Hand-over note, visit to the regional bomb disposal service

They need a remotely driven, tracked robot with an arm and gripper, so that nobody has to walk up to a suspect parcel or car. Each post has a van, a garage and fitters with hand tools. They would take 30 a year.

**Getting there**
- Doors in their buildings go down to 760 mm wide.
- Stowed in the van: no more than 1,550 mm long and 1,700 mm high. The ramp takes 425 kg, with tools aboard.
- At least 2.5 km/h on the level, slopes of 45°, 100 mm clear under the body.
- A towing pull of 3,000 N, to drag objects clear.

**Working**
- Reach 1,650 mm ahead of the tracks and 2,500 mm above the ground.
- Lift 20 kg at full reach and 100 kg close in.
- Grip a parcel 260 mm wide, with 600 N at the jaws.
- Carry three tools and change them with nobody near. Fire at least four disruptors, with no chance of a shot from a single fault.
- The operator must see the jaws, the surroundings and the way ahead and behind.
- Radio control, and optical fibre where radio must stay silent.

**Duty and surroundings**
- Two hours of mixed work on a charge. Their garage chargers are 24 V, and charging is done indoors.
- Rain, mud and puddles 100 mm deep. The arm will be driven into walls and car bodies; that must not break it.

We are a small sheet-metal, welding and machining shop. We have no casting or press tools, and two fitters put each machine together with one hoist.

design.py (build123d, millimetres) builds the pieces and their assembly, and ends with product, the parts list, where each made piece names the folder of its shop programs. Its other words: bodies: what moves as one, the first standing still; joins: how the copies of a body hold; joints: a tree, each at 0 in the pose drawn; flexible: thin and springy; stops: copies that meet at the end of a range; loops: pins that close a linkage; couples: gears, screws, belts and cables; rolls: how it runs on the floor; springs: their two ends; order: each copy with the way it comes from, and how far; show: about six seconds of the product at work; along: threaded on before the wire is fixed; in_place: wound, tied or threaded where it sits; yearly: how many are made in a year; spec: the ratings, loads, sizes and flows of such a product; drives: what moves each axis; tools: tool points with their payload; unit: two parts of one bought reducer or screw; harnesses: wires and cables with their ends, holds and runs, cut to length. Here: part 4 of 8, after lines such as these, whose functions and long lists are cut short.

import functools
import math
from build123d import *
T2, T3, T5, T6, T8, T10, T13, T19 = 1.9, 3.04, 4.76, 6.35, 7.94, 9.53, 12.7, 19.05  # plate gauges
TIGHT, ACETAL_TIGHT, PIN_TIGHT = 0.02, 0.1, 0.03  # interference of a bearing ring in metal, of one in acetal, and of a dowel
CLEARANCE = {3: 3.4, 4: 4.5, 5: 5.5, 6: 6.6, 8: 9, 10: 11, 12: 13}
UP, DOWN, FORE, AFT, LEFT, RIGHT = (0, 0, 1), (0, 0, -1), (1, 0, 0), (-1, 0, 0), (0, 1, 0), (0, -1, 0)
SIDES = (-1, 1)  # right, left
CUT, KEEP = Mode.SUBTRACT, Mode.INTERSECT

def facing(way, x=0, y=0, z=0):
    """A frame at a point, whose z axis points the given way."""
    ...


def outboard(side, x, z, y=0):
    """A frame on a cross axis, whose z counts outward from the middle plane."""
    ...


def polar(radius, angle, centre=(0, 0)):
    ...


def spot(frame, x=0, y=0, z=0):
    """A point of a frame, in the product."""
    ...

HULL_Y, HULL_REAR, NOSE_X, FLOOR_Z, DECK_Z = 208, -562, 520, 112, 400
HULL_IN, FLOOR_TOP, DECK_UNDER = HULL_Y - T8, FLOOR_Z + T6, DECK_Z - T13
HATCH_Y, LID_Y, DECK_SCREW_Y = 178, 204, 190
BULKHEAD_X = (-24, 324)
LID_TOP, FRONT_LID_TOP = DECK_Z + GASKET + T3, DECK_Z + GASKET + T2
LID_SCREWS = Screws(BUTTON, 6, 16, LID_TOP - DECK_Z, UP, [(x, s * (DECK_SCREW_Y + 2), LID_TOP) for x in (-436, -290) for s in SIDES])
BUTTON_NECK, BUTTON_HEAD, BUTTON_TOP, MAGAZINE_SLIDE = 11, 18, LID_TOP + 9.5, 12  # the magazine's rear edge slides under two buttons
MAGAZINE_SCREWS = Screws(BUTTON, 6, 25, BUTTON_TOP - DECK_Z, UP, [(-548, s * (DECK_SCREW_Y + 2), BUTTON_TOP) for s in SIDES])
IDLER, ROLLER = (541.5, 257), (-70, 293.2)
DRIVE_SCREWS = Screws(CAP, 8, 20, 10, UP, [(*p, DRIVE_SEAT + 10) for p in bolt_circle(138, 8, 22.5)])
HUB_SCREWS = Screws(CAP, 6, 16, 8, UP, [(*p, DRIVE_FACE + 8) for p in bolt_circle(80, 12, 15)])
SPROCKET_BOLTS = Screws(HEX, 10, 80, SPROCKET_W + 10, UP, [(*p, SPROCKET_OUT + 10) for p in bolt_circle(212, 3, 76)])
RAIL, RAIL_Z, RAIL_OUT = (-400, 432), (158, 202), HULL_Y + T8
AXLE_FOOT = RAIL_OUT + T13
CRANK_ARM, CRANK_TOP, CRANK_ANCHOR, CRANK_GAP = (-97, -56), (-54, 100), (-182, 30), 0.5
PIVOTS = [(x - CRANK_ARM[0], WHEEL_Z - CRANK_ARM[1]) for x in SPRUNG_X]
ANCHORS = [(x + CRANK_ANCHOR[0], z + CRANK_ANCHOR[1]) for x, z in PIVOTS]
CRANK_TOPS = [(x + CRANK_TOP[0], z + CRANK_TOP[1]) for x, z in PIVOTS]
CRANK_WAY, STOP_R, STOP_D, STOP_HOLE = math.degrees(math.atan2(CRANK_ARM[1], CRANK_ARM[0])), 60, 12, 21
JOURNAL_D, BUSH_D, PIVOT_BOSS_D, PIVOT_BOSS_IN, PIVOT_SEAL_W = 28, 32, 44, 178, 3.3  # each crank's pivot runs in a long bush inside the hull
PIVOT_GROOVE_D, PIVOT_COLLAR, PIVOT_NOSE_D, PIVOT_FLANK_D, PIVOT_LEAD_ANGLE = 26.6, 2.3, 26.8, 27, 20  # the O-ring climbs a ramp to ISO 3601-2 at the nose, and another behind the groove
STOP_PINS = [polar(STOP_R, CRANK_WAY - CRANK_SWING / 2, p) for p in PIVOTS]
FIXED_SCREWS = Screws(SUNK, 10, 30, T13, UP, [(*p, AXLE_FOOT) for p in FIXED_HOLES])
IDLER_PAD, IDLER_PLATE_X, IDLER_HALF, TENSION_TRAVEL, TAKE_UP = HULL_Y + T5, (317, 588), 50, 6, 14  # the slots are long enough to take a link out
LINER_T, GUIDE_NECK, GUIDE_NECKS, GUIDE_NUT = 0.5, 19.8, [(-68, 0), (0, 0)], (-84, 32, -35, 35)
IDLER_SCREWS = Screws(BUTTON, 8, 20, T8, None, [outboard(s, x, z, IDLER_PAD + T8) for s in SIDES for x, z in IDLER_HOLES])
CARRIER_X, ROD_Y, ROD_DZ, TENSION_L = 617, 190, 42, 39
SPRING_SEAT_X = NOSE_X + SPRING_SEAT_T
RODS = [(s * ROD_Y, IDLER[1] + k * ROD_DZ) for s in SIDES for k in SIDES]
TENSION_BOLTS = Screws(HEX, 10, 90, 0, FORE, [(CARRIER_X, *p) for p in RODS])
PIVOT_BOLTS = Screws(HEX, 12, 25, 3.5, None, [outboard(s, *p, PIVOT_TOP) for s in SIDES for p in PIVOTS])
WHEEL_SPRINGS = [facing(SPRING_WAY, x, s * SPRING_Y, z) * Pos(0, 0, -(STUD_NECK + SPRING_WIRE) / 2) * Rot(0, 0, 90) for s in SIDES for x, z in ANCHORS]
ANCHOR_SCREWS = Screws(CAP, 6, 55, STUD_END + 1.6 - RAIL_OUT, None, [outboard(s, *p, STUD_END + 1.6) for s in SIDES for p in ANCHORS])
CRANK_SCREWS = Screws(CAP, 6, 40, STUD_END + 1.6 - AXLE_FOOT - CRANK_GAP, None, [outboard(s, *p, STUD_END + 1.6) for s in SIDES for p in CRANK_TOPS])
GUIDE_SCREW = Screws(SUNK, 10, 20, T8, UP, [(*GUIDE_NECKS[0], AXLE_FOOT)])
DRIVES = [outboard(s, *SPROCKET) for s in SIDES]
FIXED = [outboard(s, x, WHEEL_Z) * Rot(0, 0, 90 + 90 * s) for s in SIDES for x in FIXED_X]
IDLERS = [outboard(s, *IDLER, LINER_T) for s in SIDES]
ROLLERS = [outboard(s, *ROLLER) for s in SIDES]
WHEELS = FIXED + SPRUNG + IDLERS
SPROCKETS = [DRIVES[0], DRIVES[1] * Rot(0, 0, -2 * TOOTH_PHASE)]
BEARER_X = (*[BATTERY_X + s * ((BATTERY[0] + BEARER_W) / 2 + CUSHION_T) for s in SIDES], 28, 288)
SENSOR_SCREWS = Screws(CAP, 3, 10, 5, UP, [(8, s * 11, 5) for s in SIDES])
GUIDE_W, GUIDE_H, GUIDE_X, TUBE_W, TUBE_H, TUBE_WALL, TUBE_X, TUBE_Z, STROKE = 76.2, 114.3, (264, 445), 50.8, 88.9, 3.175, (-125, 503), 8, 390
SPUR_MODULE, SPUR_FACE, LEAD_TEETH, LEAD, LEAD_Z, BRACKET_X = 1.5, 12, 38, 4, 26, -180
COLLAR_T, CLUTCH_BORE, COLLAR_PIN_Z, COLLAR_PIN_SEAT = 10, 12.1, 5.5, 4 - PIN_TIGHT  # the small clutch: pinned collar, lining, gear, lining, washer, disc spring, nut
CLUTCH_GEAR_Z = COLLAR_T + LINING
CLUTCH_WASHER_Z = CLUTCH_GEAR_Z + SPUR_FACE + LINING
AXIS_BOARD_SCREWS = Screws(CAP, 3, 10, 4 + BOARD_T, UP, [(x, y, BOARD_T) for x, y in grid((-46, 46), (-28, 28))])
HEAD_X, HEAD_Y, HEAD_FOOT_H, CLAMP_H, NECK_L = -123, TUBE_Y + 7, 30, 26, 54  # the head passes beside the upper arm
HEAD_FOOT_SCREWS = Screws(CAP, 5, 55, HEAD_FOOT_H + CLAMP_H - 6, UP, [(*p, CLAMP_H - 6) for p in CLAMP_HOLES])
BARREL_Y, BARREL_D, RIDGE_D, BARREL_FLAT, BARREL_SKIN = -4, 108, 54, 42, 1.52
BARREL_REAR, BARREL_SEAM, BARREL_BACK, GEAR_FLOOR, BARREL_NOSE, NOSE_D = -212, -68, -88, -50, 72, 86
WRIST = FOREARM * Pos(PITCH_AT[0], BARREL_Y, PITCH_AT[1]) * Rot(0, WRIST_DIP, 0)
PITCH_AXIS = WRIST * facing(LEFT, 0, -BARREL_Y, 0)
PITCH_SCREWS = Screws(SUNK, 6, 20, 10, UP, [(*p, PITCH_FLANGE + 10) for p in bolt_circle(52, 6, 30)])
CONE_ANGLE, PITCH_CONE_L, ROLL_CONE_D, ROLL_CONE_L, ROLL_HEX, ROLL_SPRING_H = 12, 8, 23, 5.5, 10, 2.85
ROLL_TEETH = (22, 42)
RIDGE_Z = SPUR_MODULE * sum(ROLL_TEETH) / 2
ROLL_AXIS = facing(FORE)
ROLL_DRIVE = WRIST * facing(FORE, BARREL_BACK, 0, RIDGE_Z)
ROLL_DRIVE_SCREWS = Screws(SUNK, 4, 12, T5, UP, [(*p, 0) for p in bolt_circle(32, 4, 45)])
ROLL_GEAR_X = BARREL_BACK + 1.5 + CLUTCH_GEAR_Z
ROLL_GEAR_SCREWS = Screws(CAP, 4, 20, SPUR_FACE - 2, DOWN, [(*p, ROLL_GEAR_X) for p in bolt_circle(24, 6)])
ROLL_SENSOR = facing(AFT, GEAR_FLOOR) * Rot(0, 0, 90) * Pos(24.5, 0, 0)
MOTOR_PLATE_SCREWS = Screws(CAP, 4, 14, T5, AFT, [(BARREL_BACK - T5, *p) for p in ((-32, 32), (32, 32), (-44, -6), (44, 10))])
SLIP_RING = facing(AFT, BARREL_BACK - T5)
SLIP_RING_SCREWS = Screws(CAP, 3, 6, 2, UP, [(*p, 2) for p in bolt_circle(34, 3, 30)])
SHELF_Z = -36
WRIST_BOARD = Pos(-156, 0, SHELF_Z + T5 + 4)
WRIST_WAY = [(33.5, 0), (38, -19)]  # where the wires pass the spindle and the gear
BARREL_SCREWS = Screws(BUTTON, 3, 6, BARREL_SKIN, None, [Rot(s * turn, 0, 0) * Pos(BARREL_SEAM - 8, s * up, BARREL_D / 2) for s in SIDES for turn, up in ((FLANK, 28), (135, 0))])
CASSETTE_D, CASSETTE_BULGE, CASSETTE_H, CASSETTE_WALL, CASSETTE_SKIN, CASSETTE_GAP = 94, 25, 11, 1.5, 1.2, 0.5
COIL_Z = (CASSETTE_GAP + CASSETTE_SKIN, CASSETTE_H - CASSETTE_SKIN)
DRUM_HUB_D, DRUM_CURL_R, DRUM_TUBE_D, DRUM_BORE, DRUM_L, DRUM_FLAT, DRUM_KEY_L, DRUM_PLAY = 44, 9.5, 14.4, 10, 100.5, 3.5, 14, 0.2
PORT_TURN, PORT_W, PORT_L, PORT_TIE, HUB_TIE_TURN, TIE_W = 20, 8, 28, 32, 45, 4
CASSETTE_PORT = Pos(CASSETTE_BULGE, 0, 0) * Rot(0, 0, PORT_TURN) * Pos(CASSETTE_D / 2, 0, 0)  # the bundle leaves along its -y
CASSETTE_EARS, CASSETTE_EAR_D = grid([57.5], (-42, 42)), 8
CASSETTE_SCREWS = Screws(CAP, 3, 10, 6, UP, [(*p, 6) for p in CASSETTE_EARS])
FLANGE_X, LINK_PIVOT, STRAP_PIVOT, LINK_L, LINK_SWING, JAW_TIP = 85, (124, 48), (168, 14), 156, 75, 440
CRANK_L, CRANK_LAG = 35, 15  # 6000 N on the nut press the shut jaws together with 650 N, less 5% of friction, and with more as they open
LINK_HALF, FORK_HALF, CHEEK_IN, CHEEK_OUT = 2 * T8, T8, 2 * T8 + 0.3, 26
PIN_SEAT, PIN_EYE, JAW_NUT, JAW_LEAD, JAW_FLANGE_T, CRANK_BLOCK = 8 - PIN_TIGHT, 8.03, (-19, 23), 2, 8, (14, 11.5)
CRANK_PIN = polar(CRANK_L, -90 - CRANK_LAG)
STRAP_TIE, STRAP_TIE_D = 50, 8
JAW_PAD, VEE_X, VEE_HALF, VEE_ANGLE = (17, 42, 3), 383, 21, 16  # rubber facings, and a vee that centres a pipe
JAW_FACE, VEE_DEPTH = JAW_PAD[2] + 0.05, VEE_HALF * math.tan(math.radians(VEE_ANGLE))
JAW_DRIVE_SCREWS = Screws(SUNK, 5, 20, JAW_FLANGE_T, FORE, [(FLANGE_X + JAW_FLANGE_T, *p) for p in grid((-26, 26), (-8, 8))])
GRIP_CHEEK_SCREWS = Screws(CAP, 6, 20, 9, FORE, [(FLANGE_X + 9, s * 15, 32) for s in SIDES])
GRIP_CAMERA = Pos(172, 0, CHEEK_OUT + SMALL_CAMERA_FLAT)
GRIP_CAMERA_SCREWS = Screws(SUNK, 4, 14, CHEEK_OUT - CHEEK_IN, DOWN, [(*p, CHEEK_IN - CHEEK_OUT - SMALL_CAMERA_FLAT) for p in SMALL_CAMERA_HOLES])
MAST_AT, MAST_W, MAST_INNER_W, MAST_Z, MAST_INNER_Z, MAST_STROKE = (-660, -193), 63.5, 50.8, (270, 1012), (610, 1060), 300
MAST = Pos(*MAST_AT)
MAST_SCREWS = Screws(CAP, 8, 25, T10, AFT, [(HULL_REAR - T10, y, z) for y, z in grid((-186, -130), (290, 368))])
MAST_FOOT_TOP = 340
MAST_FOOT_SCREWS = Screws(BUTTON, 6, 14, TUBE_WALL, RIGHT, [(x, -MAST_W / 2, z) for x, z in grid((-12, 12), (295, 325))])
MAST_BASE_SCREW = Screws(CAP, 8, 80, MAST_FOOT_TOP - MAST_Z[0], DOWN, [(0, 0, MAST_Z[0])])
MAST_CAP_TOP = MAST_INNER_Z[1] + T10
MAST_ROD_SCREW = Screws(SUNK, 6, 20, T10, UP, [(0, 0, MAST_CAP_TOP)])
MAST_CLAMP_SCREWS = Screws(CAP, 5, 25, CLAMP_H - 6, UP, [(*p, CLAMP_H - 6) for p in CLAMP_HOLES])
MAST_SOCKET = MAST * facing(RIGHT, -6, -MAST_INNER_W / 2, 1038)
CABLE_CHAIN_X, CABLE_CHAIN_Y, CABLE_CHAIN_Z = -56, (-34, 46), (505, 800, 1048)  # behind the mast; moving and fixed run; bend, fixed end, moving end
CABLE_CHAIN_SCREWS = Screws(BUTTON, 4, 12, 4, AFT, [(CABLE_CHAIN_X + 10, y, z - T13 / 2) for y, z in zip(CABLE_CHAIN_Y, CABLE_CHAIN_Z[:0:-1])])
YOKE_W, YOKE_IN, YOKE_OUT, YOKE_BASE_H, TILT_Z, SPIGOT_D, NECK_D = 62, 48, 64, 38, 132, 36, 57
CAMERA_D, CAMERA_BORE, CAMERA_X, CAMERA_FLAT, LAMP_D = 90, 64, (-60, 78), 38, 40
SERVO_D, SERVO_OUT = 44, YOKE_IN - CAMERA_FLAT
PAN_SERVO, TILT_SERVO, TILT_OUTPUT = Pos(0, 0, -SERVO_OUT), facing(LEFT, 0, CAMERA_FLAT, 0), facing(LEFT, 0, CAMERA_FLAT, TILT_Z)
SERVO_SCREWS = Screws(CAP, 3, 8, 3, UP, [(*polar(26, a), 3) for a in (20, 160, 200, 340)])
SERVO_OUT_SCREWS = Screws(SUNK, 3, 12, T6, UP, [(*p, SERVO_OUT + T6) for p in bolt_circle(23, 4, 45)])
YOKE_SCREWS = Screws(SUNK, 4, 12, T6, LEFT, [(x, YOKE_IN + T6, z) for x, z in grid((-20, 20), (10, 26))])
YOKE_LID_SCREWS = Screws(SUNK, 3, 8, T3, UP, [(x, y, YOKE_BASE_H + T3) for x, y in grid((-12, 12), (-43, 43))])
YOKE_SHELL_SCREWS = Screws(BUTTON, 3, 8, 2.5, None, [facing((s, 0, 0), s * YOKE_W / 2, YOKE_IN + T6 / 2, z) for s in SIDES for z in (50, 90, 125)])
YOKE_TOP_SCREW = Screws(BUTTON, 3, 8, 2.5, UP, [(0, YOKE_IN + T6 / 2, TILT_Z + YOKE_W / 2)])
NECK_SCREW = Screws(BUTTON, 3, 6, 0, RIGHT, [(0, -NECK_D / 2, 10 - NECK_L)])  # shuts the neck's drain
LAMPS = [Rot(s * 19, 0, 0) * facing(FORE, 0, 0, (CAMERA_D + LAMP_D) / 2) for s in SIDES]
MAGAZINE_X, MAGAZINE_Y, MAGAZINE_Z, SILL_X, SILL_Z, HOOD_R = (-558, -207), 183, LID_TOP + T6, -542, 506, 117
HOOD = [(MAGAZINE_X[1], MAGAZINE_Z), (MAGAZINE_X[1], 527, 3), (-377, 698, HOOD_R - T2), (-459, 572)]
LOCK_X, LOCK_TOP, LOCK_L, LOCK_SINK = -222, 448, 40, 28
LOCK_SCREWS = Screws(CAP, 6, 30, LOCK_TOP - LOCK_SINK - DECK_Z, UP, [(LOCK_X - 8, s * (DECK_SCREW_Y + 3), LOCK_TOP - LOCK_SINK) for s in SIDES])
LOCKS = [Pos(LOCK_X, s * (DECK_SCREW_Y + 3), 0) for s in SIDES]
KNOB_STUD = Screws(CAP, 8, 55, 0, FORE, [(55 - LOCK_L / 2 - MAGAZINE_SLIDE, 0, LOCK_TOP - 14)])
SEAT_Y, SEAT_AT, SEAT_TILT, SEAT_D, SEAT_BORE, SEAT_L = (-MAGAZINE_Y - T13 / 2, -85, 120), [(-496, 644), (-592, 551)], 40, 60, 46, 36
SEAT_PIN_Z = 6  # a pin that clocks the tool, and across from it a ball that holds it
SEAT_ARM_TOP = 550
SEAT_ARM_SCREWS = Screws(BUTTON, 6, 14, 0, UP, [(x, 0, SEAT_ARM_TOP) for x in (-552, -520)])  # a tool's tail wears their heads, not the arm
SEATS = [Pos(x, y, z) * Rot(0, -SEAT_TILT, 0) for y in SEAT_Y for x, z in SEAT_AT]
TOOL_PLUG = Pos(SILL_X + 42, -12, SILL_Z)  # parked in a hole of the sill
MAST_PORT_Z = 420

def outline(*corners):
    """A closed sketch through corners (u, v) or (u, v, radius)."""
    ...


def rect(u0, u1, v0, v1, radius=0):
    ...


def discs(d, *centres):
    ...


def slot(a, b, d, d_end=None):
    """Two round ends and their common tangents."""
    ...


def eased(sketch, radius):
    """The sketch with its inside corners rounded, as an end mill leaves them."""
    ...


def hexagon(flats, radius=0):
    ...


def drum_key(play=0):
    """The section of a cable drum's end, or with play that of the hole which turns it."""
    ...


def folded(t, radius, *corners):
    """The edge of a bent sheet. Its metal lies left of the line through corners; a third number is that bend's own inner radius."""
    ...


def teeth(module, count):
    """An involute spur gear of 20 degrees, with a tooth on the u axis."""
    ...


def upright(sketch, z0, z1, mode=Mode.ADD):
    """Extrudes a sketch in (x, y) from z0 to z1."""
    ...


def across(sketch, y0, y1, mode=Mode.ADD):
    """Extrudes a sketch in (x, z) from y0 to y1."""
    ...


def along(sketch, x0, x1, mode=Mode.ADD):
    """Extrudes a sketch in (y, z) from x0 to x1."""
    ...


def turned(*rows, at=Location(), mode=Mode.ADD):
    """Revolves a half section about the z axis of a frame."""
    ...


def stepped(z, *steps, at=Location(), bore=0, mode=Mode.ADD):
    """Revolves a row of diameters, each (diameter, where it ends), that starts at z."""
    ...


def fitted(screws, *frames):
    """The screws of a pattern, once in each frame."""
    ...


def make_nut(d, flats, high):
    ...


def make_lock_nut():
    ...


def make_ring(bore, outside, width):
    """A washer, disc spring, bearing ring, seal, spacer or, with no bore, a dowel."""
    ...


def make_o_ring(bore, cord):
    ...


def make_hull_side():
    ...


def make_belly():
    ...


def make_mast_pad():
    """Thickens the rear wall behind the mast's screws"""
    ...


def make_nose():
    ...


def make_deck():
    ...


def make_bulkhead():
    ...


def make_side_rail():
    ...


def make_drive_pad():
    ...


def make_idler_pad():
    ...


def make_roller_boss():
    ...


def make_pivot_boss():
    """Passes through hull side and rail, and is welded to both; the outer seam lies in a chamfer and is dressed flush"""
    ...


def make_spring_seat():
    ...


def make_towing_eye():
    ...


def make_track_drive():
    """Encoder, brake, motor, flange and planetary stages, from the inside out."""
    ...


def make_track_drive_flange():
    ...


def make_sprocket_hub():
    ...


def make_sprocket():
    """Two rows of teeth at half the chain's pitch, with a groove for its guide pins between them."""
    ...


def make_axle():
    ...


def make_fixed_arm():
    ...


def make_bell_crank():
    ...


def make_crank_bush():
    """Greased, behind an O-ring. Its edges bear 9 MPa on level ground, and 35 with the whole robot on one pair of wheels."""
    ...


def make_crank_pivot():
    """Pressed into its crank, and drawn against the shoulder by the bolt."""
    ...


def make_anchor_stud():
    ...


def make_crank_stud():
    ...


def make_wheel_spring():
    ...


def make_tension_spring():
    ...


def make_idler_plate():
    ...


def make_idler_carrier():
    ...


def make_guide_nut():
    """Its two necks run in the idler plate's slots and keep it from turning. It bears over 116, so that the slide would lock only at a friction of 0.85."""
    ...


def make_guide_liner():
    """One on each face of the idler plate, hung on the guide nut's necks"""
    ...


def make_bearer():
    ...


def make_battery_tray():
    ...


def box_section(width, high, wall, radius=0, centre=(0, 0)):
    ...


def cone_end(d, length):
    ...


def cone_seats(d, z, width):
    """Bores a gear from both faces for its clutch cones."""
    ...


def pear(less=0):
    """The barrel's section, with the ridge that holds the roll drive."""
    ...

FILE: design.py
def make_wrist_barrel():
    wide, pitch = 2 * RIDGE_Z + RIDGE_D, PITCH_AXIS.inverse() * WRIST
    with BuildPart() as barrel:
        along(pear(BARREL_SKIN + 0.1), BARREL_BACK, BARREL_SEAM)
        along(pear(), BARREL_SEAM, BARREL_NOSE)
        turned((47 - TIGHT, BARREL_BACK), (wide + 1, BARREL_BACK), (wide + 1, GEAR_FLOOR), (NOSE_D, BARREL_NOSE), (65 - TIGHT, BARREL_NOSE, 0.8), (65 - TIGHT, 50), (60, 50), (60, 49), (53, 49), (53, GEAR_FLOOR + 9), (43, GEAR_FLOOR + 9),
               (43, GEAR_FLOOR + 7), (47 - TIGHT, GEAR_FLOOR + 7), at=ROLL_AXIS, mode=KEEP)  # seats for bearings 6810 and 6807
        along(rect(BARREL_FLAT, BARREL_D, -BARREL_D, BARREL_D), BARREL_SEAM + 4, BARREL_NOSE, CUT)
        along(slot((0, 0), (0, RIDGE_Z), 70, 39) + slot(*WRIST_WAY, 11) + rect(-18, 18, -44, -20, 5), BARREL_BACK, GEAR_FLOOR, CUT)
        along(discs(9, WRIST_WAY[0]), GEAR_FLOOR, 0, CUT)
        along(discs(24, (0, RIDGE_Z)), GEAR_FLOOR, GEAR_FLOOR + 5, CUT)
        across(discs(24), BARREL_FLAT - 2.5, BARREL_FLAT, CUT)
        across(Rot(0, 0, 180) * drum_key(DRUM_PLAY), 28, BARREL_FLAT, CUT)  # turns the cable drum
        PITCH_SCREWS.tap(pitch)
        MOTOR_PLATE_SCREWS.tap()
        SENSOR_SCREWS.tap(ROLL_SENSOR.inverse())
        BARREL_SCREWS.tap(beyond=1)
    return barrel.part


def make_barrel_cover():
    with BuildPart() as cover:
        along(pear() - pear(BARREL_SKIN) - rect(-0.1, 0.1, -BARREL_D, 0), BARREL_REAR + T2, BARREL_SEAM)
        BARREL_SCREWS.clear()
    return cover.part


def make_barrel_end():
    with BuildPart() as end:
        along(pear(), BARREL_REAR, BARREL_REAR + T2)
    return end.part


def make_motor_plate():
    """Carries the roll drive and the slip ring; its bent leg is the board's shelf."""
    with BuildPart() as plate:
        across(folded(T5, 6, (BARREL_REAR + 4, SHELF_Z), (BARREL_BACK, SHELF_Z), (BARREL_BACK, 0)), -35, 35)
        along(pear(3) & rect(-60, 60, -12, 90), BARREL_BACK - T5, BARREL_BACK)
        along(discs(22, (0, RIDGE_Z)) + discs(14), BARREL_BACK - T5, BARREL_BACK, CUT)
        MOTOR_PLATE_SCREWS.clear()
        ROLL_DRIVE_SCREWS.clear(ROLL_DRIVE.inverse() * WRIST)
        SLIP_RING_SCREWS.tap(SLIP_RING.inverse(), through=T5)
        AXIS_BOARD_SCREWS.tap(WRIST_BOARD.inverse(), through=T5)
    return plate.part


def make_roll_spindle():
    rear = ROLL_GEAR_X + SPUR_FACE - 2
    with BuildPart() as spindle:
        turned((12.5, rear), (35, rear, 0.6), (35, GEAR_FLOOR + 7), (39, GEAR_FLOOR + 7), (39, GEAR_FLOOR + 10), (49, GEAR_FLOOR + 10, 1), (49, 46), (50 + TIGHT, 48), (50 + TIGHT, 57), (55, 57), (55, 58), (64.8, 58, 0.8),
               (64.8, 62), (60.8, 62), (60.8, 65.4), (64.8, 65.4), (64.8, BARREL_NOSE + 1), (NOSE_D + 2, BARREL_NOSE + 1, 1), (NOSE_D + 2, FLANGE_X, 1), (44, FLANGE_X, 0.5), (44, -34), (12.5, -34), at=ROLL_AXIS)
        upright(discs(5.5, (FLANGE_X - 6, 0)), 0, NOSE_D, CUT)
        ROLL_GEAR_SCREWS.tap(ROLL_AXIS.inverse())
        JAW_DRIVE_SCREWS.tap()
        for turn in (0, 180):
            GRIP_CHEEK_SCREWS.tap(Rot(turn, 0, 0), through=FLANGE_X - BARREL_NOSE - 1)
    return spindle.part


def make_roll_gear():
    face = ROLL_GEAR_X + SPUR_FACE - 2
    with BuildPart() as gear:
        upright(teeth(SPUR_MODULE, ROLL_TEETH[1]) - discs(12.5), ROLL_GEAR_X, face)
        stepped(face, (42, GEAR_FLOOR - 1), (39, GEAR_FLOOR), bore=35.05)
        ROLL_GEAR_SCREWS.clear()
    return gear.part


def make_roll_pinion():
    with BuildPart() as gear:
        upright(teeth(SPUR_MODULE, ROLL_TEETH[0]), CLUTCH_GEAR_Z, CLUTCH_GEAR_Z + SPUR_FACE)
        cone_seats(ROLL_CONE_D, CLUTCH_GEAR_Z, SPUR_FACE)
    return gear.part


@functools.cache
def make_roll_cone():
    mouth = CLUTCH_GEAR_Z - COLLAR_T
    with BuildPart() as cone:
        turned((0, 0), (ROLL_CONE_D, 0), (ROLL_CONE_D, mouth), (cone_end(ROLL_CONE_D, ROLL_CONE_L), mouth + ROLL_CONE_L), (0, mouth + ROLL_CONE_L))
        upright(hexagon(ROLL_HEX + 0.04), 0, mouth + ROLL_CONE_L, CUT)
    return cone.part


def make_roll_drive_shaft():
    """With a cross hole for the collar's pin, a hexagon for the cones, and M10x1 for the setting nut."""
    with BuildPart() as shaft:
        stepped(-T5 - 20.5, (12, COLLAR_T - 0.5), (ROLL_HEX - 1, CLUTCH_WASHER_Z - 0.5), (10, CLUTCH_WASHER_Z + 10))
        upright(hexagon(ROLL_HEX), COLLAR_T - 0.5, CLUTCH_WASHER_Z - 1)
        along(discs(4, (0, COLLAR_PIN_Z)), -6, 6, CUT)
    return shaft.part


def make_slip_ring():
    with BuildPart() as stator:
        stepped(0, (42, 2), (22, 32))
        stepped(0, (9, 20), mode=CUT)
        SLIP_RING_SCREWS.clear()
    return stator.part


# ---- Gripper
def make_jaw_drive():
    """Encoder, motor, planetary stages of 66:1 and a pair of thrust needle bearings. It gives 5.9 N m; the self-locking Tr12x2 asks 5.4 for 6000 N."""
    with BuildPart() as case:
        along(rect(-34, 34, -15.5, 15.5, 4), FLANGE_X, FLANGE_X + JAW_FLANGE_T)
        stepped(-18, (22, -8), (36, 46), (37, FLANGE_X - 12), (31, FLANGE_X), at=ROLL_AXIS)
        stepped(60, (12.1, FLANGE_X + JAW_FLANGE_T), at=ROLL_AXIS, mode=CUT)
        JAW_DRIVE_SCREWS.clear()
    return case.part


def make_jaw_nut():
    half, floor = CRANK_BLOCK[0] / 2 + 0.03, LINK_PIVOT[1] - CRANK_L - CRANK_BLOCK[1] / 2 - 0.15
    with BuildPart() as nut:
        upright(rect(*JAW_NUT, -32, 32, 2) - [Rot(0, 0, turn) * rect(-half, half, floor, 40, 2.6) for turn in (0, 180)], 0.15 - FORK_HALF, FORK_HALF - 0.15)
        along(discs(12), *JAW_NUT, CUT)
    return nut.part


@functools.cache
def make_crank_block():
    """Turns on a crank pin and slides in the nut's slot, with 24 MPa on the one and 30 on the other at the rated grip"""
    u, v = (size / 2 for size in CRANK_BLOCK)
    with BuildPart() as block:
        upright(rect(-u, u, -v, v, 2.5) - discs(PIN_EYE), 0.15 - FORK_HALF, FORK_HALF - 0.15)
    return block.part


@functools.cache
def make_gripper_cheek():
    with BuildPart() as cheek:
        across(outline((FLANGE_X, CHEEK_IN), (250, CHEEK_IN), (250, CHEEK_OUT), (120, CHEEK_OUT, 12), (100, 39, 6), (FLANGE_X, 39)), -58, 58)
        edge = [(FLANGE_X, 36), (110, 46, 10), (118, 57, 8), (135, 57, 8), (250, 22, 6)]
        upright(outline(*[(x, -y, *r) for x, y, *r in edge], *edge[::-1]), 0, 40, KEEP)
        upright(discs(PIN_SEAT, *[(x, s * y) for x, y in (LINK_PIVOT, STRAP_PIVOT) for s in SIDES]), 0, 40, CUT)
        for x, y, _ in (place.position for place in GRIP_CHEEK_SCREWS.places):
            upright(rect(x, x + 40, y - 8, y + 8, 2.6), CHEEK_OUT, 40, CUT)
        GRIP_CHEEK_SCREWS.clear()
        GRIP_CAMERA_SCREWS.clear(GRIP_CAMERA.inverse())
    return cheek.part


@functools.cache
def make_jaw_link():
    with BuildPart() as link:
        upright(eased(slot((0, 0), (LINK_L, 0), 18, 16) + slot((0, 0), CRANK_PIN, 18, 15), 7) - discs(PIN_EYE, (0, 0), (LINK_L, 0)) - discs(PIN_SEAT, CRANK_PIN), -LINK_HALF, LINK_HALF)
        upright(rect(LINK_L - 20, LINK_L + 10, -10, 10) + rect(-25, 25, -50, -9.5), -FORK_HALF, FORK_HALF, CUT)
    return link.part


@functools.cache
def make_jaw_strap():
    with BuildPart() as strap:
        upright(slot((0, 0), (LINK_L, 0), 18) - discs(PIN_EYE, (0, 0), (LINK_L, 0)) - discs(STRAP_TIE_D, (STRAP_TIE, 0)), 0, T8)
    return strap.part


@functools.cache
def make_jaw():
    """Its origin lies on the gripper's middle plane, which the jaw's face meets when shut."""
    outer, inner = ((x + LINK_L, y) for x, y in (LINK_PIVOT, STRAP_PIVOT))
    root = inner[0] + 13
    with BuildPart() as jaw:
        upright(outline((outer[0] - 9, outer[1] + 9, 8), (outer[0] - 9, outer[1] - 6, 8), (inner[0] - 4, JAW_FACE, 8), (VEE_X - VEE_HALF, JAW_FACE), (VEE_X, JAW_FACE + VEE_DEPTH, 9), (VEE_X + VEE_HALF, JAW_FACE),
                        (JAW_TIP, JAW_FACE), (JAW_TIP, 15, 2), (root + 58, 20), (root, 28), (outer[0] + 9, outer[1] + 9, 8)), -22, 22)
        for z in (-22, FORK_HALF - 0.1):
            upright(rect(outer[0] - 20, root, -1, 60), z, z + 22.1 - FORK_HALF, CUT)
        upright(discs(PIN_SEAT, outer, inner), -22, 22, CUT)
        across(rect(root + 6, root + 52, -14, 14, 5), 13, 40, CUT)
    return jaw.part


@functools.cache
def make_strap_spacer():
    """Pressed into both straps of a finger. Each strap has a short pin of its own in its cheek, so that the nut passes between them."""
    end, peg = LINK_HALF - 0.5, STRAP_TIE_D + 0.04
    with BuildPart() as spacer:
        turned((0, -end), (peg, -end, 0.4), (peg, -FORK_HALF), (14, -FORK_HALF), (14, FORK_HALF), (peg, FORK_HALF), (peg, end, 0.4), (0, end))
    return spacer.part


@functools.cache
def make_jaw_pad():
    length, high, t = JAW_PAD
    with BuildPart() as pad:
        upright(rect(-length / 2, length / 2, -high / 2, high / 2, 1.5), 0, t)
    return pad.part


def make_circlip(groove, outside, t):
    with BuildPart() as clip:
        upright(discs(outside) - discs(groove) - rect(0, outside, -3, 3), 0, t)
    return clip.part


# ---- Camera mast
def square(side, radius=0):
    return rect(-side / 2, side / 2, -side / 2, side / 2, radius)


def make_mast_tube():
    with BuildPart() as tube:
        upright(box_section(MAST_W, MAST_W, TUBE_WALL, 2), *MAST_Z)
        across(discs(8.5, (0, MAST_PORT_Z)), 0, MAST_W, CUT)
        MAST_FOOT_SCREWS.clear()
    return tube.part


def make_mast_collar():
    wall = HULL_REAR - T10 - MAST_AT[0]
    with BuildPart() as collar:
        upright(outline((-42, -MAST_W / 2 - 6, 3), (40, -MAST_W / 2 - 6, 3), (wall, -14), (wall, 74), (40, 42, 3), (-42, 42, 3)) - Pos(-0.3, -0.3) * square(MAST_W + 0.6, 2), 0, T6)  # the tube lies on two sides of its window
    return collar.part


def make_mast_web():
    with BuildPart() as web:
        across(rect(MAST_W / 2, HULL_REAR - T10 - MAST_AT[0], MAST_Z[0] + 6, DECK_Z - T6 - 4), 20, 20 + T6)
    return web.part


def make_mast_plate():
    with BuildPart() as plate:
        along(rect(MAST_AT[1] - 14, MAST_AT[1] + 78, MAST_Z[0], DECK_Z, 4), HULL_REAR - T10, HULL_REAR)
        MAST_SCREWS.clear()
    return plate.part


def make_mast_foot():
    half = MAST_W / 2 - TUBE_WALL  # it lies on the wall that its screws pass
    with BuildPart() as foot:
        upright(rect(0.25 - half, half - 0.25, -half, half - 0.5, 3), MAST_Z[0], MAST_FOOT_TOP)
        MAST_BASE_SCREW.clear()
        MAST_FOOT_SCREWS.tap()
    return foot.part


def make_mast_bush():
    with BuildPart() as bush:
        upright(square(MAST_W - 2 * TUBE_WALL - 0.4, 2), MAST_Z[1] - 110, MAST_Z[1])
        upright(square(MAST_W, 2), MAST_Z[1], MAST_Z[1] + 3)
        upright(square(MAST_INNER_W + 0.6, 2), MAST_Z[1] - 110, MAST_Z[1] + 3, CUT)
    return bush.part


def make_inner_mast():
    with BuildPart() as tube:
        upright(box_section(MAST_INNER_W, MAST_INNER_W, TUBE_WALL, 2), *MAST_INNER_Z)
        stepped(-TUBE_WALL, (16, 0), at=MAST.inverse() * MAST_SOCKET, mode=CUT)
    return tube.part


def make_mast_cap():
    with BuildPart() as cap:
        upright(square(66, 3) - discs(7, (0, -12.5)), MAST_INNER_Z[1], MAST_CAP_TOP)
        MAST_ROD_SCREW.clear()
        MAST_CLAMP_SCREWS.tap(Pos(0, 0, -MAST_CAP_TOP), through=T10)
    return cap.part


def make_mast_cylinder():
    with BuildPart() as case:
        stepped(MAST_FOOT_TOP, (42, 500), (32, 880))
        stepped(540, (14.1, 880), mode=CUT)
        MAST_BASE_SCREW.tap()
    return case.part


def make_mast_rod():
    with BuildPart() as rod:
        stepped(540, (14, MAST_INNER_Z[1]))
        MAST_ROD_SCREW.tap()
    return rod.part


def make_cable_chain(mode):
    """The run that rises with the mast is kept, or cut away from the rest."""
    (moving, fixed), (bend, low, high) = CABLE_CHAIN_Y, CABLE_CHAIN_Z
    r = (fixed - moving) / 2

    def run(half):
        return folded(2 * half, r - half, (moving - half, high), (moving - half, bend - r - half), (fixed + half, bend - r - half), (fixed + half, low))

    with BuildPart() as chain:
        along(run(11), CABLE_CHAIN_X - 14, CABLE_CHAIN_X + 14)
        along(run(8), CABLE_CHAIN_X - 10, CABLE_CHAIN_X + 10, CUT)
        along(Sketch() + [rect(y - 12, y + 12, z, z + 10) for y, top in ((moving, high), (fixed, low)) for z in range(bend, top - 30, 25)], CABLE_CHAIN_X - 10, CABLE_CHAIN_X + 10, CUT)
        for y, top, length in ((moving + 8, high, 11), (fixed - 11, low, 17)):  # tongues for the cable ties
            across(rect(CABLE_CHAIN_X - 4, CABLE_CHAIN_X + 4, top, top + length), y, y + 3)
        CABLE_CHAIN_SCREWS.clear(sink=24)
        along(rect(moving - 20, moving + 20, bend - 5, high + 20), CABLE_CHAIN_X - 20, CABLE_CHAIN_X + 20, mode)
    return chain.part


def make_lower_chain_bracket():
    z = CABLE_CHAIN_Z[1]
    with BuildPart() as bracket:
        upright(outline((-MAST_W / 2, 0), (-MAST_W / 2, 28), (CABLE_CHAIN_X + 22, 34), (CABLE_CHAIN_X + 22, CABLE_CHAIN_Y[1] + 10), (CABLE_CHAIN_X + 14, CABLE_CHAIN_Y[1] + 10), (CABLE_CHAIN_X + 14, 6)), z - T13, z)
        CABLE_CHAIN_SCREWS.tap(through=8)
    return bracket.part


def make_upper_chain_bracket():
    z, y = CABLE_CHAIN_Z[2], CABLE_CHAIN_Y[0]
    with BuildPart() as bracket:
        upright(outline((-MAST_INNER_W / 2, 10), (CABLE_CHAIN_X + 14, 10), (CABLE_CHAIN_X + 14, y - 10), (CABLE_CHAIN_X + 22, y - 10), (CABLE_CHAIN_X + 22, -20, 5), (-MAST_INNER_W / 2, -20)), z - T13, z)
        CABLE_CHAIN_SCREWS.tap(through=8)
    return bracket.part


# ---- Pan-tilt head
def make_head_foot():
    with BuildPart() as foot:
        upright(rect(-88, 56, -43, 33, 3), -HEAD_FOOT_H, 5 - HEAD_FOOT_H)
        upright(rect(-58, 40, -43, 33, 3), 5 - HEAD_FOOT_H, -10)
        upright(rect(-48, 40, -43, 33, 3), -10, 0)
        upright(discs(22), -HEAD_FOOT_H, 0, CUT)
        HEAD_FOOT_SCREWS.clear()
    return foot.part


@functools.cache
def make_head_clamp():
    with BuildPart() as clamp:
        upright(square(66, 3) - discs(SPIGOT_D), 0, CLAMP_H)
        along(discs(8, (0, CLAMP_H / 2)), 0, 33, CUT)
        MAST_CLAMP_SCREWS.clear(sink=6)
    return clamp.part


@functools.cache
def make_head_neck():
    foot, top = -NECK_L - CLAMP_H + 2, -SERVO_OUT
    with BuildPart() as neck:
        turned((27, foot, 1), (SPIGOT_D - 0.06, foot, 1), (SPIGOT_D - 0.06, -NECK_L), (NECK_D, -NECK_L), (NECK_D, top - 10), (66, top - 10), (66, top, 0.5), (SERVO_D, top, 0.5), (SERVO_D, 4 - NECK_L), (27, 4 - NECK_L))
        SERVO_SCREWS.tap(PAN_SERVO.inverse())
        NECK_SCREW.tap(through=7)
    return neck.part


@functools.cache
def make_servo():
    with BuildPart() as case:
        stepped(-22, (SERVO_D - 0.1, 0), (59, 3), bore=16.1)
        SERVO_SCREWS.clear()
    return case.part


@functools.cache
def make_servo_output():
    with BuildPart() as output:
        stepped(-22, (16, 3.2), (31, SERVO_OUT), bore=12.5)
        SERVO_OUT_SCREWS.tap(through=SERVO_OUT - 3.2)
    return output.part


@functools.cache
def make_yoke_base():
    with BuildPart() as base:
        upright(rect(-YOKE_W / 2, YOKE_W / 2, -YOKE_IN, YOKE_IN) - discs(12.5), 0, YOKE_BASE_H)
        upright(rect(3 - YOKE_W / 2, YOKE_W / 2 - 3, 10 - YOKE_IN, YOKE_IN - 10, 7), T6, YOKE_BASE_H, CUT)
        across(discs(15, (0, 22)), 0, YOKE_IN, CUT)
        SERVO_OUT_SCREWS.clear(PAN_SERVO.inverse())
        YOKE_LID_SCREWS.tap()
        for turn in (0, 180):
            YOKE_SCREWS.tap(Rot(0, 0, turn), through=10)
    return base.part


@functools.cache
def make_yoke_lid():
    with BuildPart() as lid:
        upright(rect(-YOKE_W / 2, YOKE_W / 2, 0.2 - YOKE_IN, YOKE_IN - 0.2, 1), YOKE_BASE_H, YOKE_BASE_H + T3)
        YOKE_LID_SCREWS.clear()
    return lid.part


def yoke_side(less, corner):
    half = YOKE_W / 2 - less
    return outline((-half, less, corner), (half, less, corner), (half, TILT_Z + half, half), (-half, TILT_Z + half, half))


@functools.cache
def make_yoke_plate():
    with BuildPart() as plate:
        across(yoke_side(2.55, 4) - discs(12.5, (0, TILT_Z)) - discs(15, (0, 22)), YOKE_IN, YOKE_IN + T6)
        YOKE_SCREWS.clear()
        SERVO_OUT_SCREWS.clear(TILT_OUTPUT.inverse())
        YOKE_SHELL_SCREWS.tap()
        YOKE_TOP_SCREW.tap()
    return plate.part


@functools.cache
def make_yoke_shell():
    with BuildPart() as shell:
        across(yoke_side(0, 1), YOKE_IN, YOKE_OUT)
        across(yoke_side(2.5, 3.5), YOKE_IN, YOKE_OUT - 1.5, CUT)
        YOKE_SHELL_SCREWS.clear()
        YOKE_TOP_SCREW.clear(past=0.5)
    return shell.part


@functools.cache
def make_trunnion():
    with BuildPart() as pin:
        turned((0, CAMERA_BORE / 2), (12.45, CAMERA_BORE / 2, 0.6), (12.45, YOKE_IN - 0.5), (12.54, YOKE_IN), (12.54, YOKE_IN + T6), (16, YOKE_IN + T6), (16, YOKE_IN + T6 + 2), (0, YOKE_IN + T6 + 2))
    return pin.part


@functools.cache
def make_camera_barrel():
    rear, front = CAMERA_X
    with BuildPart() as barrel:
        turned((CAMERA_BORE, rear, 0.5), (CAMERA_D, rear), (CAMERA_D, 8), (CAMERA_D - 2, 8), (CAMERA_D - 2, 10), (CAMERA_D, 10), (CAMERA_D, front, 3), (54, front, 2), (54, front - 4), (CAMERA_BORE, front - 4), at=ROLL_AXIS)
        for y in (-CAMERA_D / 2, CAMERA_FLAT):
            across(rect(-33, 33, -40, 40), y, y + CAMERA_D / 2 - CAMERA_FLAT, CUT)
        across(discs(SERVO_D), 0, CAMERA_FLAT, CUT)
        across(discs(12.5), -CAMERA_FLAT, 0, CUT)
        upright(discs(5, (48, 0), (rear + 6, 0)), -CAMERA_D, 0, CUT)
        SERVO_SCREWS.tap(TILT_SERVO.inverse(), through=10)
        for lamp in LAMPS:
            stepped(0, (7, 40), at=lamp * facing(RIGHT, 0, 0, 18), mode=CUT)
    return barrel.part


@functools.cache
def make_camera_cap():
    rear = CAMERA_X[0]
    with BuildPart() as cap:
        turned((0, rear - 11), (36, rear - 11), (68, rear - 8), (CAMERA_D, rear - 3), (CAMERA_D, rear), (CAMERA_BORE - 0.1, rear), (CAMERA_BORE - 0.1, rear + 12, 0.8), (54, rear + 12), (54, rear - 4), (0, rear - 4), at=ROLL_AXIS)
    return cap.part


@functools.cache
def make_zoom_camera():
    with BuildPart() as camera:
        stepped(26, (CAMERA_BORE - 0.1, CAMERA_X[1] - 7), at=ROLL_AXIS)
        stepped(CAMERA_X[1] - 12, (26, CAMERA_X[1] - 9), (40, CAMERA_X[1]), at=ROLL_AXIS, mode=CUT)
    return camera.part


@functools.cache
def make_lamp_pod():
    with BuildPart() as pod:
        turned((0, -4), (LAMP_D, -4, 3), (LAMP_D, CAMERA_X[1], 0.5), (35, CAMERA_X[1]), (35, CAMERA_X[1] - 28), (32, CAMERA_X[1] - 28), (32, 4), (0, 4))
        across(discs(7, (0, 18)), -LAMP_D, 0, CUT)
    return pod.part

# ---- Tool magazine: TIG-welded on its base
def make_magazine_base():
    """No screw holds it: the two star knobs push it back under the buttons. With them undone, it slides forward and lifts off."""
    with BuildPart() as base:
        upright(rect(*MAGAZINE_X, -LID_Y, LID_Y, 3) - [rect(LOCK_X - LOCK_L / 2 - MAGAZINE_SLIDE - 1, 0, y, y + 30) for y in (-MAGAZINE_Y - 30, MAGAZINE_Y)], LID_TOP, MAGAZINE_Z)
        for x, y, _ in (place.position for place in MAGAZINE_SCREWS.places):
            upright(slot((x - 20, y), (x, y), BUTTON_NECK + 0.2) + rect(x - 20, x - 1, y - 13, y + 13), LID_TOP, MAGAZINE_Z, CUT)
        for x, y, _ in (place.position for place in LID_SCREWS.places):
            upright(slot((x - MAGAZINE_SLIDE, y), (x, y), 11.2), LID_TOP, MAGAZINE_Z, CUT)
    return base.part


@functools.cache
def make_magazine_button():
    under = MAGAZINE_Z + 0.25
    with BuildPart() as button:
        turned((CLEARANCE[6], LID_TOP), (BUTTON_NECK, LID_TOP), (BUTTON_NECK, under), (BUTTON_HEAD, under, 1), (BUTTON_HEAD, BUTTON_TOP, 0.4), (CLEARANCE[6], BUTTON_TOP))
    return button.part


def make_magazine_end():
    with BuildPart() as end:
        across(outline(*[(*c[:2], c[2] + T2) if len(c) > 2 else c for c in HOOD], (HOOD[-1][0], MAGAZINE_Z)), 0, T3)
    return end.part


def make_sill_end():
    seam = HOOD[-1][0]
    with BuildPart() as end:
        across(outline((seam, MAGAZINE_Z), (seam, SILL_Z + 40), (seam - 24, SILL_Z + 20), (SILL_X, SILL_Z + 20), (SILL_X, MAGAZINE_Z)), 0, T3)
    return end.part


def make_magazine_hood():
    with BuildPart() as hood:
        across(folded(T2, 0, *HOOD), T3 - MAGAZINE_Y, MAGAZINE_Y - T3)
    return hood.part


def make_magazine_sill():
    with BuildPart() as sill:
        across(folded(T5, 6, (SILL_X + 62, SILL_Z), (SILL_X, SILL_Z), (SILL_X, MAGAZINE_Z)), T3 - MAGAZINE_Y, MAGAZINE_Y - T3)
        stepped(-T5, (21, 0), at=TOOL_PLUG, mode=CUT)
    return sill.part


@functools.cache
def make_seat_arm():
    """An L whose two ends are welded to the sides of two rings."""
    upper, lower = ([spot(seat, SEAT_D / 2 * side, 0, z)[::2] for z in (-SEAT_L / 2, SEAT_L / 2 - 8)] for seat, side in ((SEATS[0], 1), (SEATS[1], -1)))
    under = [spot(seat, x, 0, -SEAT_L / 2 - 0.5)[::2] for seat, x in ((SEATS[0], -14), (SEATS[1], 18))]
    with BuildPart() as arm:
        across(outline((-609, SILL_Z, 3), (-476, SILL_Z, 3), (-461, 530, 3), (-461, 625, 12), (-450, 648, 6), (-466, 674, 6), upper[1], (*upper[0], 2.6), under[0], (under[0][0], SEAT_ARM_TOP, 6), (under[1][0] + 6, SEAT_ARM_TOP), under[1], (*lower[0], 2.6), lower[1], (-626, 536, 3)), -T13 / 2, T13 / 2)
        SEAT_ARM_SCREWS.tap()
    return arm.part


@functools.cache
def make_seat_ring():
    with BuildPart() as ring:
        turned((SEAT_BORE, -SEAT_L / 2), (SEAT_D, -SEAT_L / 2, 2.6), (SEAT_D, SEAT_L / 2, 0.5), (SEAT_BORE, SEAT_L / 2, 2))
        across(discs(5 - PIN_TIGHT, (0, SEAT_PIN_Z)), -SEAT_D, 0, CUT)
        across(discs(8, (0, SEAT_PIN_Z)), 0, SEAT_D, CUT)
    return ring.part


@functools.cache
def make_lock_block():
    with BuildPart() as block:
        upright(rect(-LOCK_L / 2, LOCK_L / 2, -9.5, 9.5, 2), LID_TOP, LOCK_TOP)
        LOCK_SCREWS.clear(LOCKS[0], sink=LOCK_SINK)
        turned((0, -LOCK_L / 2), (CLEARANCE[8], -LOCK_L / 2), (CLEARANCE[8], -8), (KNOB_STUD.d, -8), (KNOB_STUD.d, LOCK_L / 2 - 0.5), (KNOB_STUD.d + 1, LOCK_L / 2), (0, LOCK_L / 2),
               at=facing(FORE, z=KNOB_STUD.places[0].position.Z), mode=CUT)
    return block.part


@functools.cache
def make_knob_lug():
    """Takes a star knob's stud."""
    with BuildPart() as lug:
        upright(rect(-10, 10, -14, 14) - discs(8), -T10, 0)
    return lug.part


@functools.cache
def make_magazine_lug():
    """Takes the dog point of a star knob's stud."""
    with BuildPart() as lug:
        upright(rect(-10, 10, -14, 14), -T10, 0)
        turned((0, -T10), (5.6, -T10), (5.6, -0.3), (6.2, 0), (0, 0), mode=CUT)
    return lug.part


def tool_spigot():
    """Cuts a spigot's keyway, whose flared mouth finds the seat's pin, and the dimple for the seat's ball"""
    floor, foot = SEAT_BORE / 2 - 3.5, -SEAT_L / 2 - 3
    across(outline((-9, foot), (9, foot), (2.7, -8), (2.7, SEAT_PIN_Z + 4, 2.6), (-2.7, SEAT_PIN_Z + 4, 2.6), (-2.7, -8)), -SEAT_BORE, -floor, CUT)
    turned((0, -3), (3, -2.1), (3, 0.6), (0, 0.6), at=facing(LEFT, 0, SEAT_BORE / 2 - 0.2, SEAT_PIN_Z), mode=CUT)


@functools.cache
def make_ball_plunger():
    """Its sprung ball holds a tool in its seat with about 50 N"""
    with BuildPart() as plunger:
        turned((0, 0), (8, 0, 0.8), (8, 16), (0, 16))
        with Locations((0, 0, 1.3)):
            Sphere(2)
        upright(hexagon(4), 12, 16, CUT)
    return plunger.part


def make_power_tool():
    """A cordless tool's drive unit: spigot, the block that the jaws grip, its battery and its motor. Its lead only works its trigger"""
    top = SEAT_L / 2
    with BuildPart() as tool:
        stepped(1 - top, (SEAT_BORE - 0.4, top), (54, top + 14))
        upright(rect(-48, 48, -42, 42, 4), top + 14, top + 96)
        upright(rect(48, 74, -30, 42, 4), top + 4, top + 78)
        across(rect(-40, 40, top + 84, top + 90), -42, -38, CUT)
        across(discs(22, (-12, top + 64), (16, top + 64)) + discs(14, (-2, top + 28), (18, top + 28)), -52, -42)
        along(discs(18, (-24, top + 84)), -62, -48)
        tool_spigot()
    return tool.part


def make_window_breaker():
    """A spring punch in a ribbed boot"""
    top = SEAT_L / 2
    with BuildPart() as tool:
        stepped(1 - top, (SEAT_BORE - 0.4, top), (54, top + 6))
        stepped(-4, *[(32 - 5 * (k % 2), 4 * k + 12) for k in range(15)], at=Pos(0, 0, top + 16) * Rot(0, SEAT_TILT - 90, 0))
        tool_spigot()
    return tool.part


def make_blade_shank():
    with BuildPart() as shank:
        turned((0, 1 - SEAT_L / 2), (SEAT_BORE - 0.4, 1 - SEAT_L / 2, 2), (SEAT_BORE - 0.4, SEAT_L / 2), (56, SEAT_L / 2), (56, SEAT_L / 2 + 10, 1), (0, SEAT_L / 2 + 10))
        tool_spigot()
    return shank.part


def make_hook_blade():
    foot = SEAT_L / 2 + 10
    with BuildPart() as blade:
        across(outline((-18, foot), (36, foot, 4), (58, -14, 6), (76, -62, 6), (104, -50, 10), (146, -18, 2), (106, -14, 30), (84, 6, 6), (98, 40, 4), (60, 56, 8), (-18, 56, 4)), -T6 / 2, T6 / 2)
    return blade.part


@functools.cache
def make_tie_mount():
    with BuildPart() as pad:
        upright(square(19, 2), 0, 1.5)
        upright(rect(-5, 5, -3, 3), 1.5, 4.5)
        across(rect(-2.6, 2.6, 1.5, 3.2), -3, 3, CUT)
    return pad.part


@functools.cache
def make_cable_drum():
    """Leads the bundle through a joint's hollow shaft. The flat on its tube is its key, and opens the tube's side for the bundle."""
    rim, top, to_tie, curl = CASSETTE_D - 2 * CASSETTE_GAP, COIL_Z[1] - CASSETTE_GAP, Rot(0, 0, HUB_TIE_TURN), (DRUM_HUB_D / 2 - DRUM_CURL_R, 0)
    wall = lambda d, centre: discs(d, centre) - discs(d - 2 * CASSETTE_WALL, centre)
    hub = wall(DRUM_HUB_D, (0, 0)) - outline((0, 0), (DRUM_HUB_D, 0), polar(DRUM_HUB_D, 60)) + (wall(2 * DRUM_CURL_R, curl) & rect(curl[0], DRUM_HUB_D, 0, DRUM_HUB_D))
    with BuildPart() as drum:
        turned((DRUM_BORE, -DRUM_L), (DRUM_TUBE_D, -DRUM_L, 0.4), (DRUM_TUBE_D, CASSETTE_GAP, 1.5), (rim, CASSETTE_GAP), (rim, COIL_Z[0]), (DRUM_BORE, COIL_Z[0]))
        fillet(drum.edges().group_by(Axis.Z)[-1].filter_by(GeomType.CIRCLE).sort_by(SortBy.RADIUS)[0], 4)
        upright(discs(DRUM_TUBE_D + 2) - drum_key(), -DRUM_L, DRUM_KEY_L - DRUM_L, CUT)
        upright(to_tie * hub, COIL_Z[0], top - 1)  # its wall curls in toward the tube
        upright(to_tie * (discs(DRUM_HUB_D) - discs(DRUM_HUB_D - 16)), top - 1, top)  # a lip that keeps the bundle off the lid
        for z0, z1 in ((0, COIL_Z[0] + 1.5), (top - 1.5, top)):  # a tie passes under and over the hub's wall
            upright(to_tie * rect(DRUM_HUB_D / 2 - 4, DRUM_HUB_D / 2 + 9, -TIE_W / 2, TIE_W / 2), z0, z1, CUT)
    return drum.part


@functools.cache
def make_cable_cassette():
    """Shuts the loop in over the drum. The bundle is tied to the bar at its port."""
    bulge = (CASSETTE_BULGE, 0)
    body = slot((0, 0), bulge, CASSETTE_D + 2 * CASSETTE_WALL) + CASSETTE_PORT * rect(-PORT_W, CASSETTE_WALL, -PORT_L, 0)
    room = eased(slot((0, 0), bulge, CASSETTE_D) + CASSETTE_PORT * rect(-PORT_W, 0, -PORT_L - 1, 0), 0.5)
    with BuildPart() as cassette:
        upright(body, 0, CASSETTE_H)
        for ear in CASSETTE_EARS:
            upright(slot(ear, bulge, CASSETTE_EAR_D), 0, CASSETTE_SCREWS.grip)
        upright(room, *COIL_Z, CUT)
        stepped(0, (CASSETTE_D, COIL_Z[0]), (DRUM_HUB_D - 4, CASSETTE_H), mode=CUT)
        upright(CASSETTE_PORT * rect(0, CASSETTE_WALL, -PORT_TIE - TIE_W / 2, -PORT_L), COIL_Z[0] + 0.5, COIL_Z[1] - 1)
        upright(CASSETTE_PORT * rect(0, CASSETTE_WALL, -PORT_TIE - TIE_W, -PORT_TIE - TIE_W / 2), 0, CASSETTE_H)
        CASSETTE_SCREWS.clear()
    return cassette.part


def make_post_clip():
    with BuildPart() as clip:
        across(discs(17) + rect(-4, 4, -17, 0) - discs(T13), -5, 5)
        along(discs(6.8, (0, -12)), -4, 4, CUT)
    return clip.part


if __name__ == "__main__":
    assembly = Compound(children=[
        make_belly(),  # Belly-1
        make_mast_pad(),  # Mast pad-1
        *[Pos(0, y, 0) * make_hull_side() for y in (-HULL_IN - T8, HULL_IN)],  # Hull side
        make_nose(),  # Nose-1
        *[Pos(x, 0, 0) * make_bulkhead() for x in BULKHEAD_X],  # Bulkhead
        *[Pos(x, 0, FLOOR_TOP) * make_bearer() for x in BEARER_X],  # Bearer
        make_battery_tray(),  # Battery tray-1
        make_deck(),  # Deck-1
        *[Pos(0, y, 0) * make_side_rail() for y in (-HULL_Y - T8, HULL_Y)],  # Side rail
        *[place * make_drive_pad() for place in DRIVES],  # Drive pad
        *[Pos(0, y, 0) * make_idler_pad() for y in (-HULL_Y - T5, HULL_Y)],  # Idler pad
        *[place * make_roller_boss() for place in ROLLERS],  # Roller boss
        *[outboard(s, *p) * make_pivot_boss() for s in SIDES for p in PIVOTS],  # Pivot boss
        *[Pos(NOSE_X, s * ROD_Y, IDLER[1]) * make_spring_seat() for s in SIDES],  # Spring seat
        make_towing_eye(),  # Towing eye-1
        *[place * make_track_drive() for place in DRIVES],  # Track drive
        *[place * make_track_drive_flange() for place in SPROCKETS],  # Track drive flange
        *fitted(DRIVE_SCREWS, *DRIVES),  # Drive screw
        *[place * make_sprocket() for place in SPROCKETS],  # Sprocket
        *[place * make_sprocket_hub() for place in SPROCKETS],  # Sprocket hub
        *fitted(SPROCKET_BOLTS, *SPROCKETS),  # Sprocket bolt
        *[f * p * Pos(0, 0, -SPROCKET_BOLTS.grip - 2.5) * make_ring(10.5, 30, 2.5) for f in SPROCKETS for p in SPROCKET_BOLTS.places],  # Sprocket washer
        *[f * p * Pos(0, 0, -SPROCKET_BOLTS.grip - 2.5 - 8.4) * make_nut(10, 16, 8.4) for f in SPROCKETS for p in SPROCKET_BOLTS.places],  # Sprocket nut
        *fitted(HUB_SCREWS, *SPROCKETS),  # Hub screw
        *[place * make_fixed_arm() for place in FIXED],  # Fixed arm
        *fitted(FIXED_SCREWS, *FIXED),  # Fixed arm screw
        *[outboard(s, *p, HULL_IN) * make_ring(0, STOP_D, 28) for s in SIDES for p in STOP_PINS],  # Stop pin
        *[Pos(x, y, z) * make_bell_crank() for y in (-AXLE_FOOT - CRANK_GAP, RAIL_OUT + CRANK_GAP) for x, z in PIVOTS],  # Bell crank
        *[outboard(s, *p) * make_crank_bush() for s in SIDES for p in PIVOTS],  # Crank bush
        *[outboard(s, *p, RAIL_OUT - PIVOT_SEAL_W / 2) * make_o_ring(27.5, 2.5) for s in SIDES for p in PIVOTS],  # Crank seal
        *[outboard(s, *p, RAIL_OUT) * make_ring(JOURNAL_D, 40, CRANK_GAP) for s in SIDES for p in PIVOTS],  # Crank shim
        *[outboard(s, *p) * make_crank_pivot() for s in SIDES for p in PIVOTS],  # Crank pivot
        *fitted(PIVOT_BOLTS),  # Pivot bolt
        *[p * Pos(0, 0, -3) * make_ring(13, 37, 3) for p in PIVOT_BOLTS.places],  # Pivot washer
        *[outboard(s, *p, PIVOT_BOSS_IN - 1.75) * make_circlip(PIVOT_GROOVE_D, 35, 1.5) for s in SIDES for p in PIVOTS],  # Pivot circlip
        *[outboard(s, *p) * make_anchor_stud() for s in SIDES for p in ANCHORS],  # Anchor stud
        *[outboard(s, *p) * make_crank_stud() for s in SIDES for p in CRANK_TOPS],  # Crank stud
        *[place * make_wheel_spring() for place in WHEEL_SPRINGS],  # Wheel spring
        *[p * Pos(0, 0, -1.6) * make_ring(6.4, 18, 1.6) for p in ANCHOR_SCREWS.places + CRANK_SCREWS.places],  # Stud washer
        *fitted(ANCHOR_SCREWS),  # Anchor screw
        *fitted(CRANK_SCREWS),  # Crank screw
        *[Pos(0, y, 0) * make_idler_plate() for y in (-IDLER_PAD - T8, IDLER_PAD)],  # Idler plate
        *fitted(IDLER_SCREWS),  # Idler plate screw
        *[place * make_guide_nut() for place in IDLERS],  # Guide nut
        *[f * Pos(0, 0, y - LINER_T) * make_guide_liner() for f in IDLERS for y in (IDLER_PAD - 0.1 - LINER_T, AXLE_FOOT - T8)],  # Guide liner
        *fitted(GUIDE_SCREW, *IDLERS),  # Guide screw
        *[place * make_idler_carrier() for place in IDLERS],  # Idler carrier
        *[facing(FORE, SPRING_SEAT_X, *p) * make_tension_spring() for p in RODS],  # Tension spring
        *[facing(FORE, SPRING_SEAT_X + TENSION_L, *p) * make_ring(10.5, 30, 2.5) for p in RODS],  # Tension washer
        *[facing(FORE, SPRING_SEAT_X + TENSION_L + 2.5, *p) * make_lock_nut() for p in RODS],  # Tension nut
        *fitted(TENSION_BOLTS),  # Tension bolt
        *[place * make_axle() for place in WHEELS + ROLLERS],  # Axle
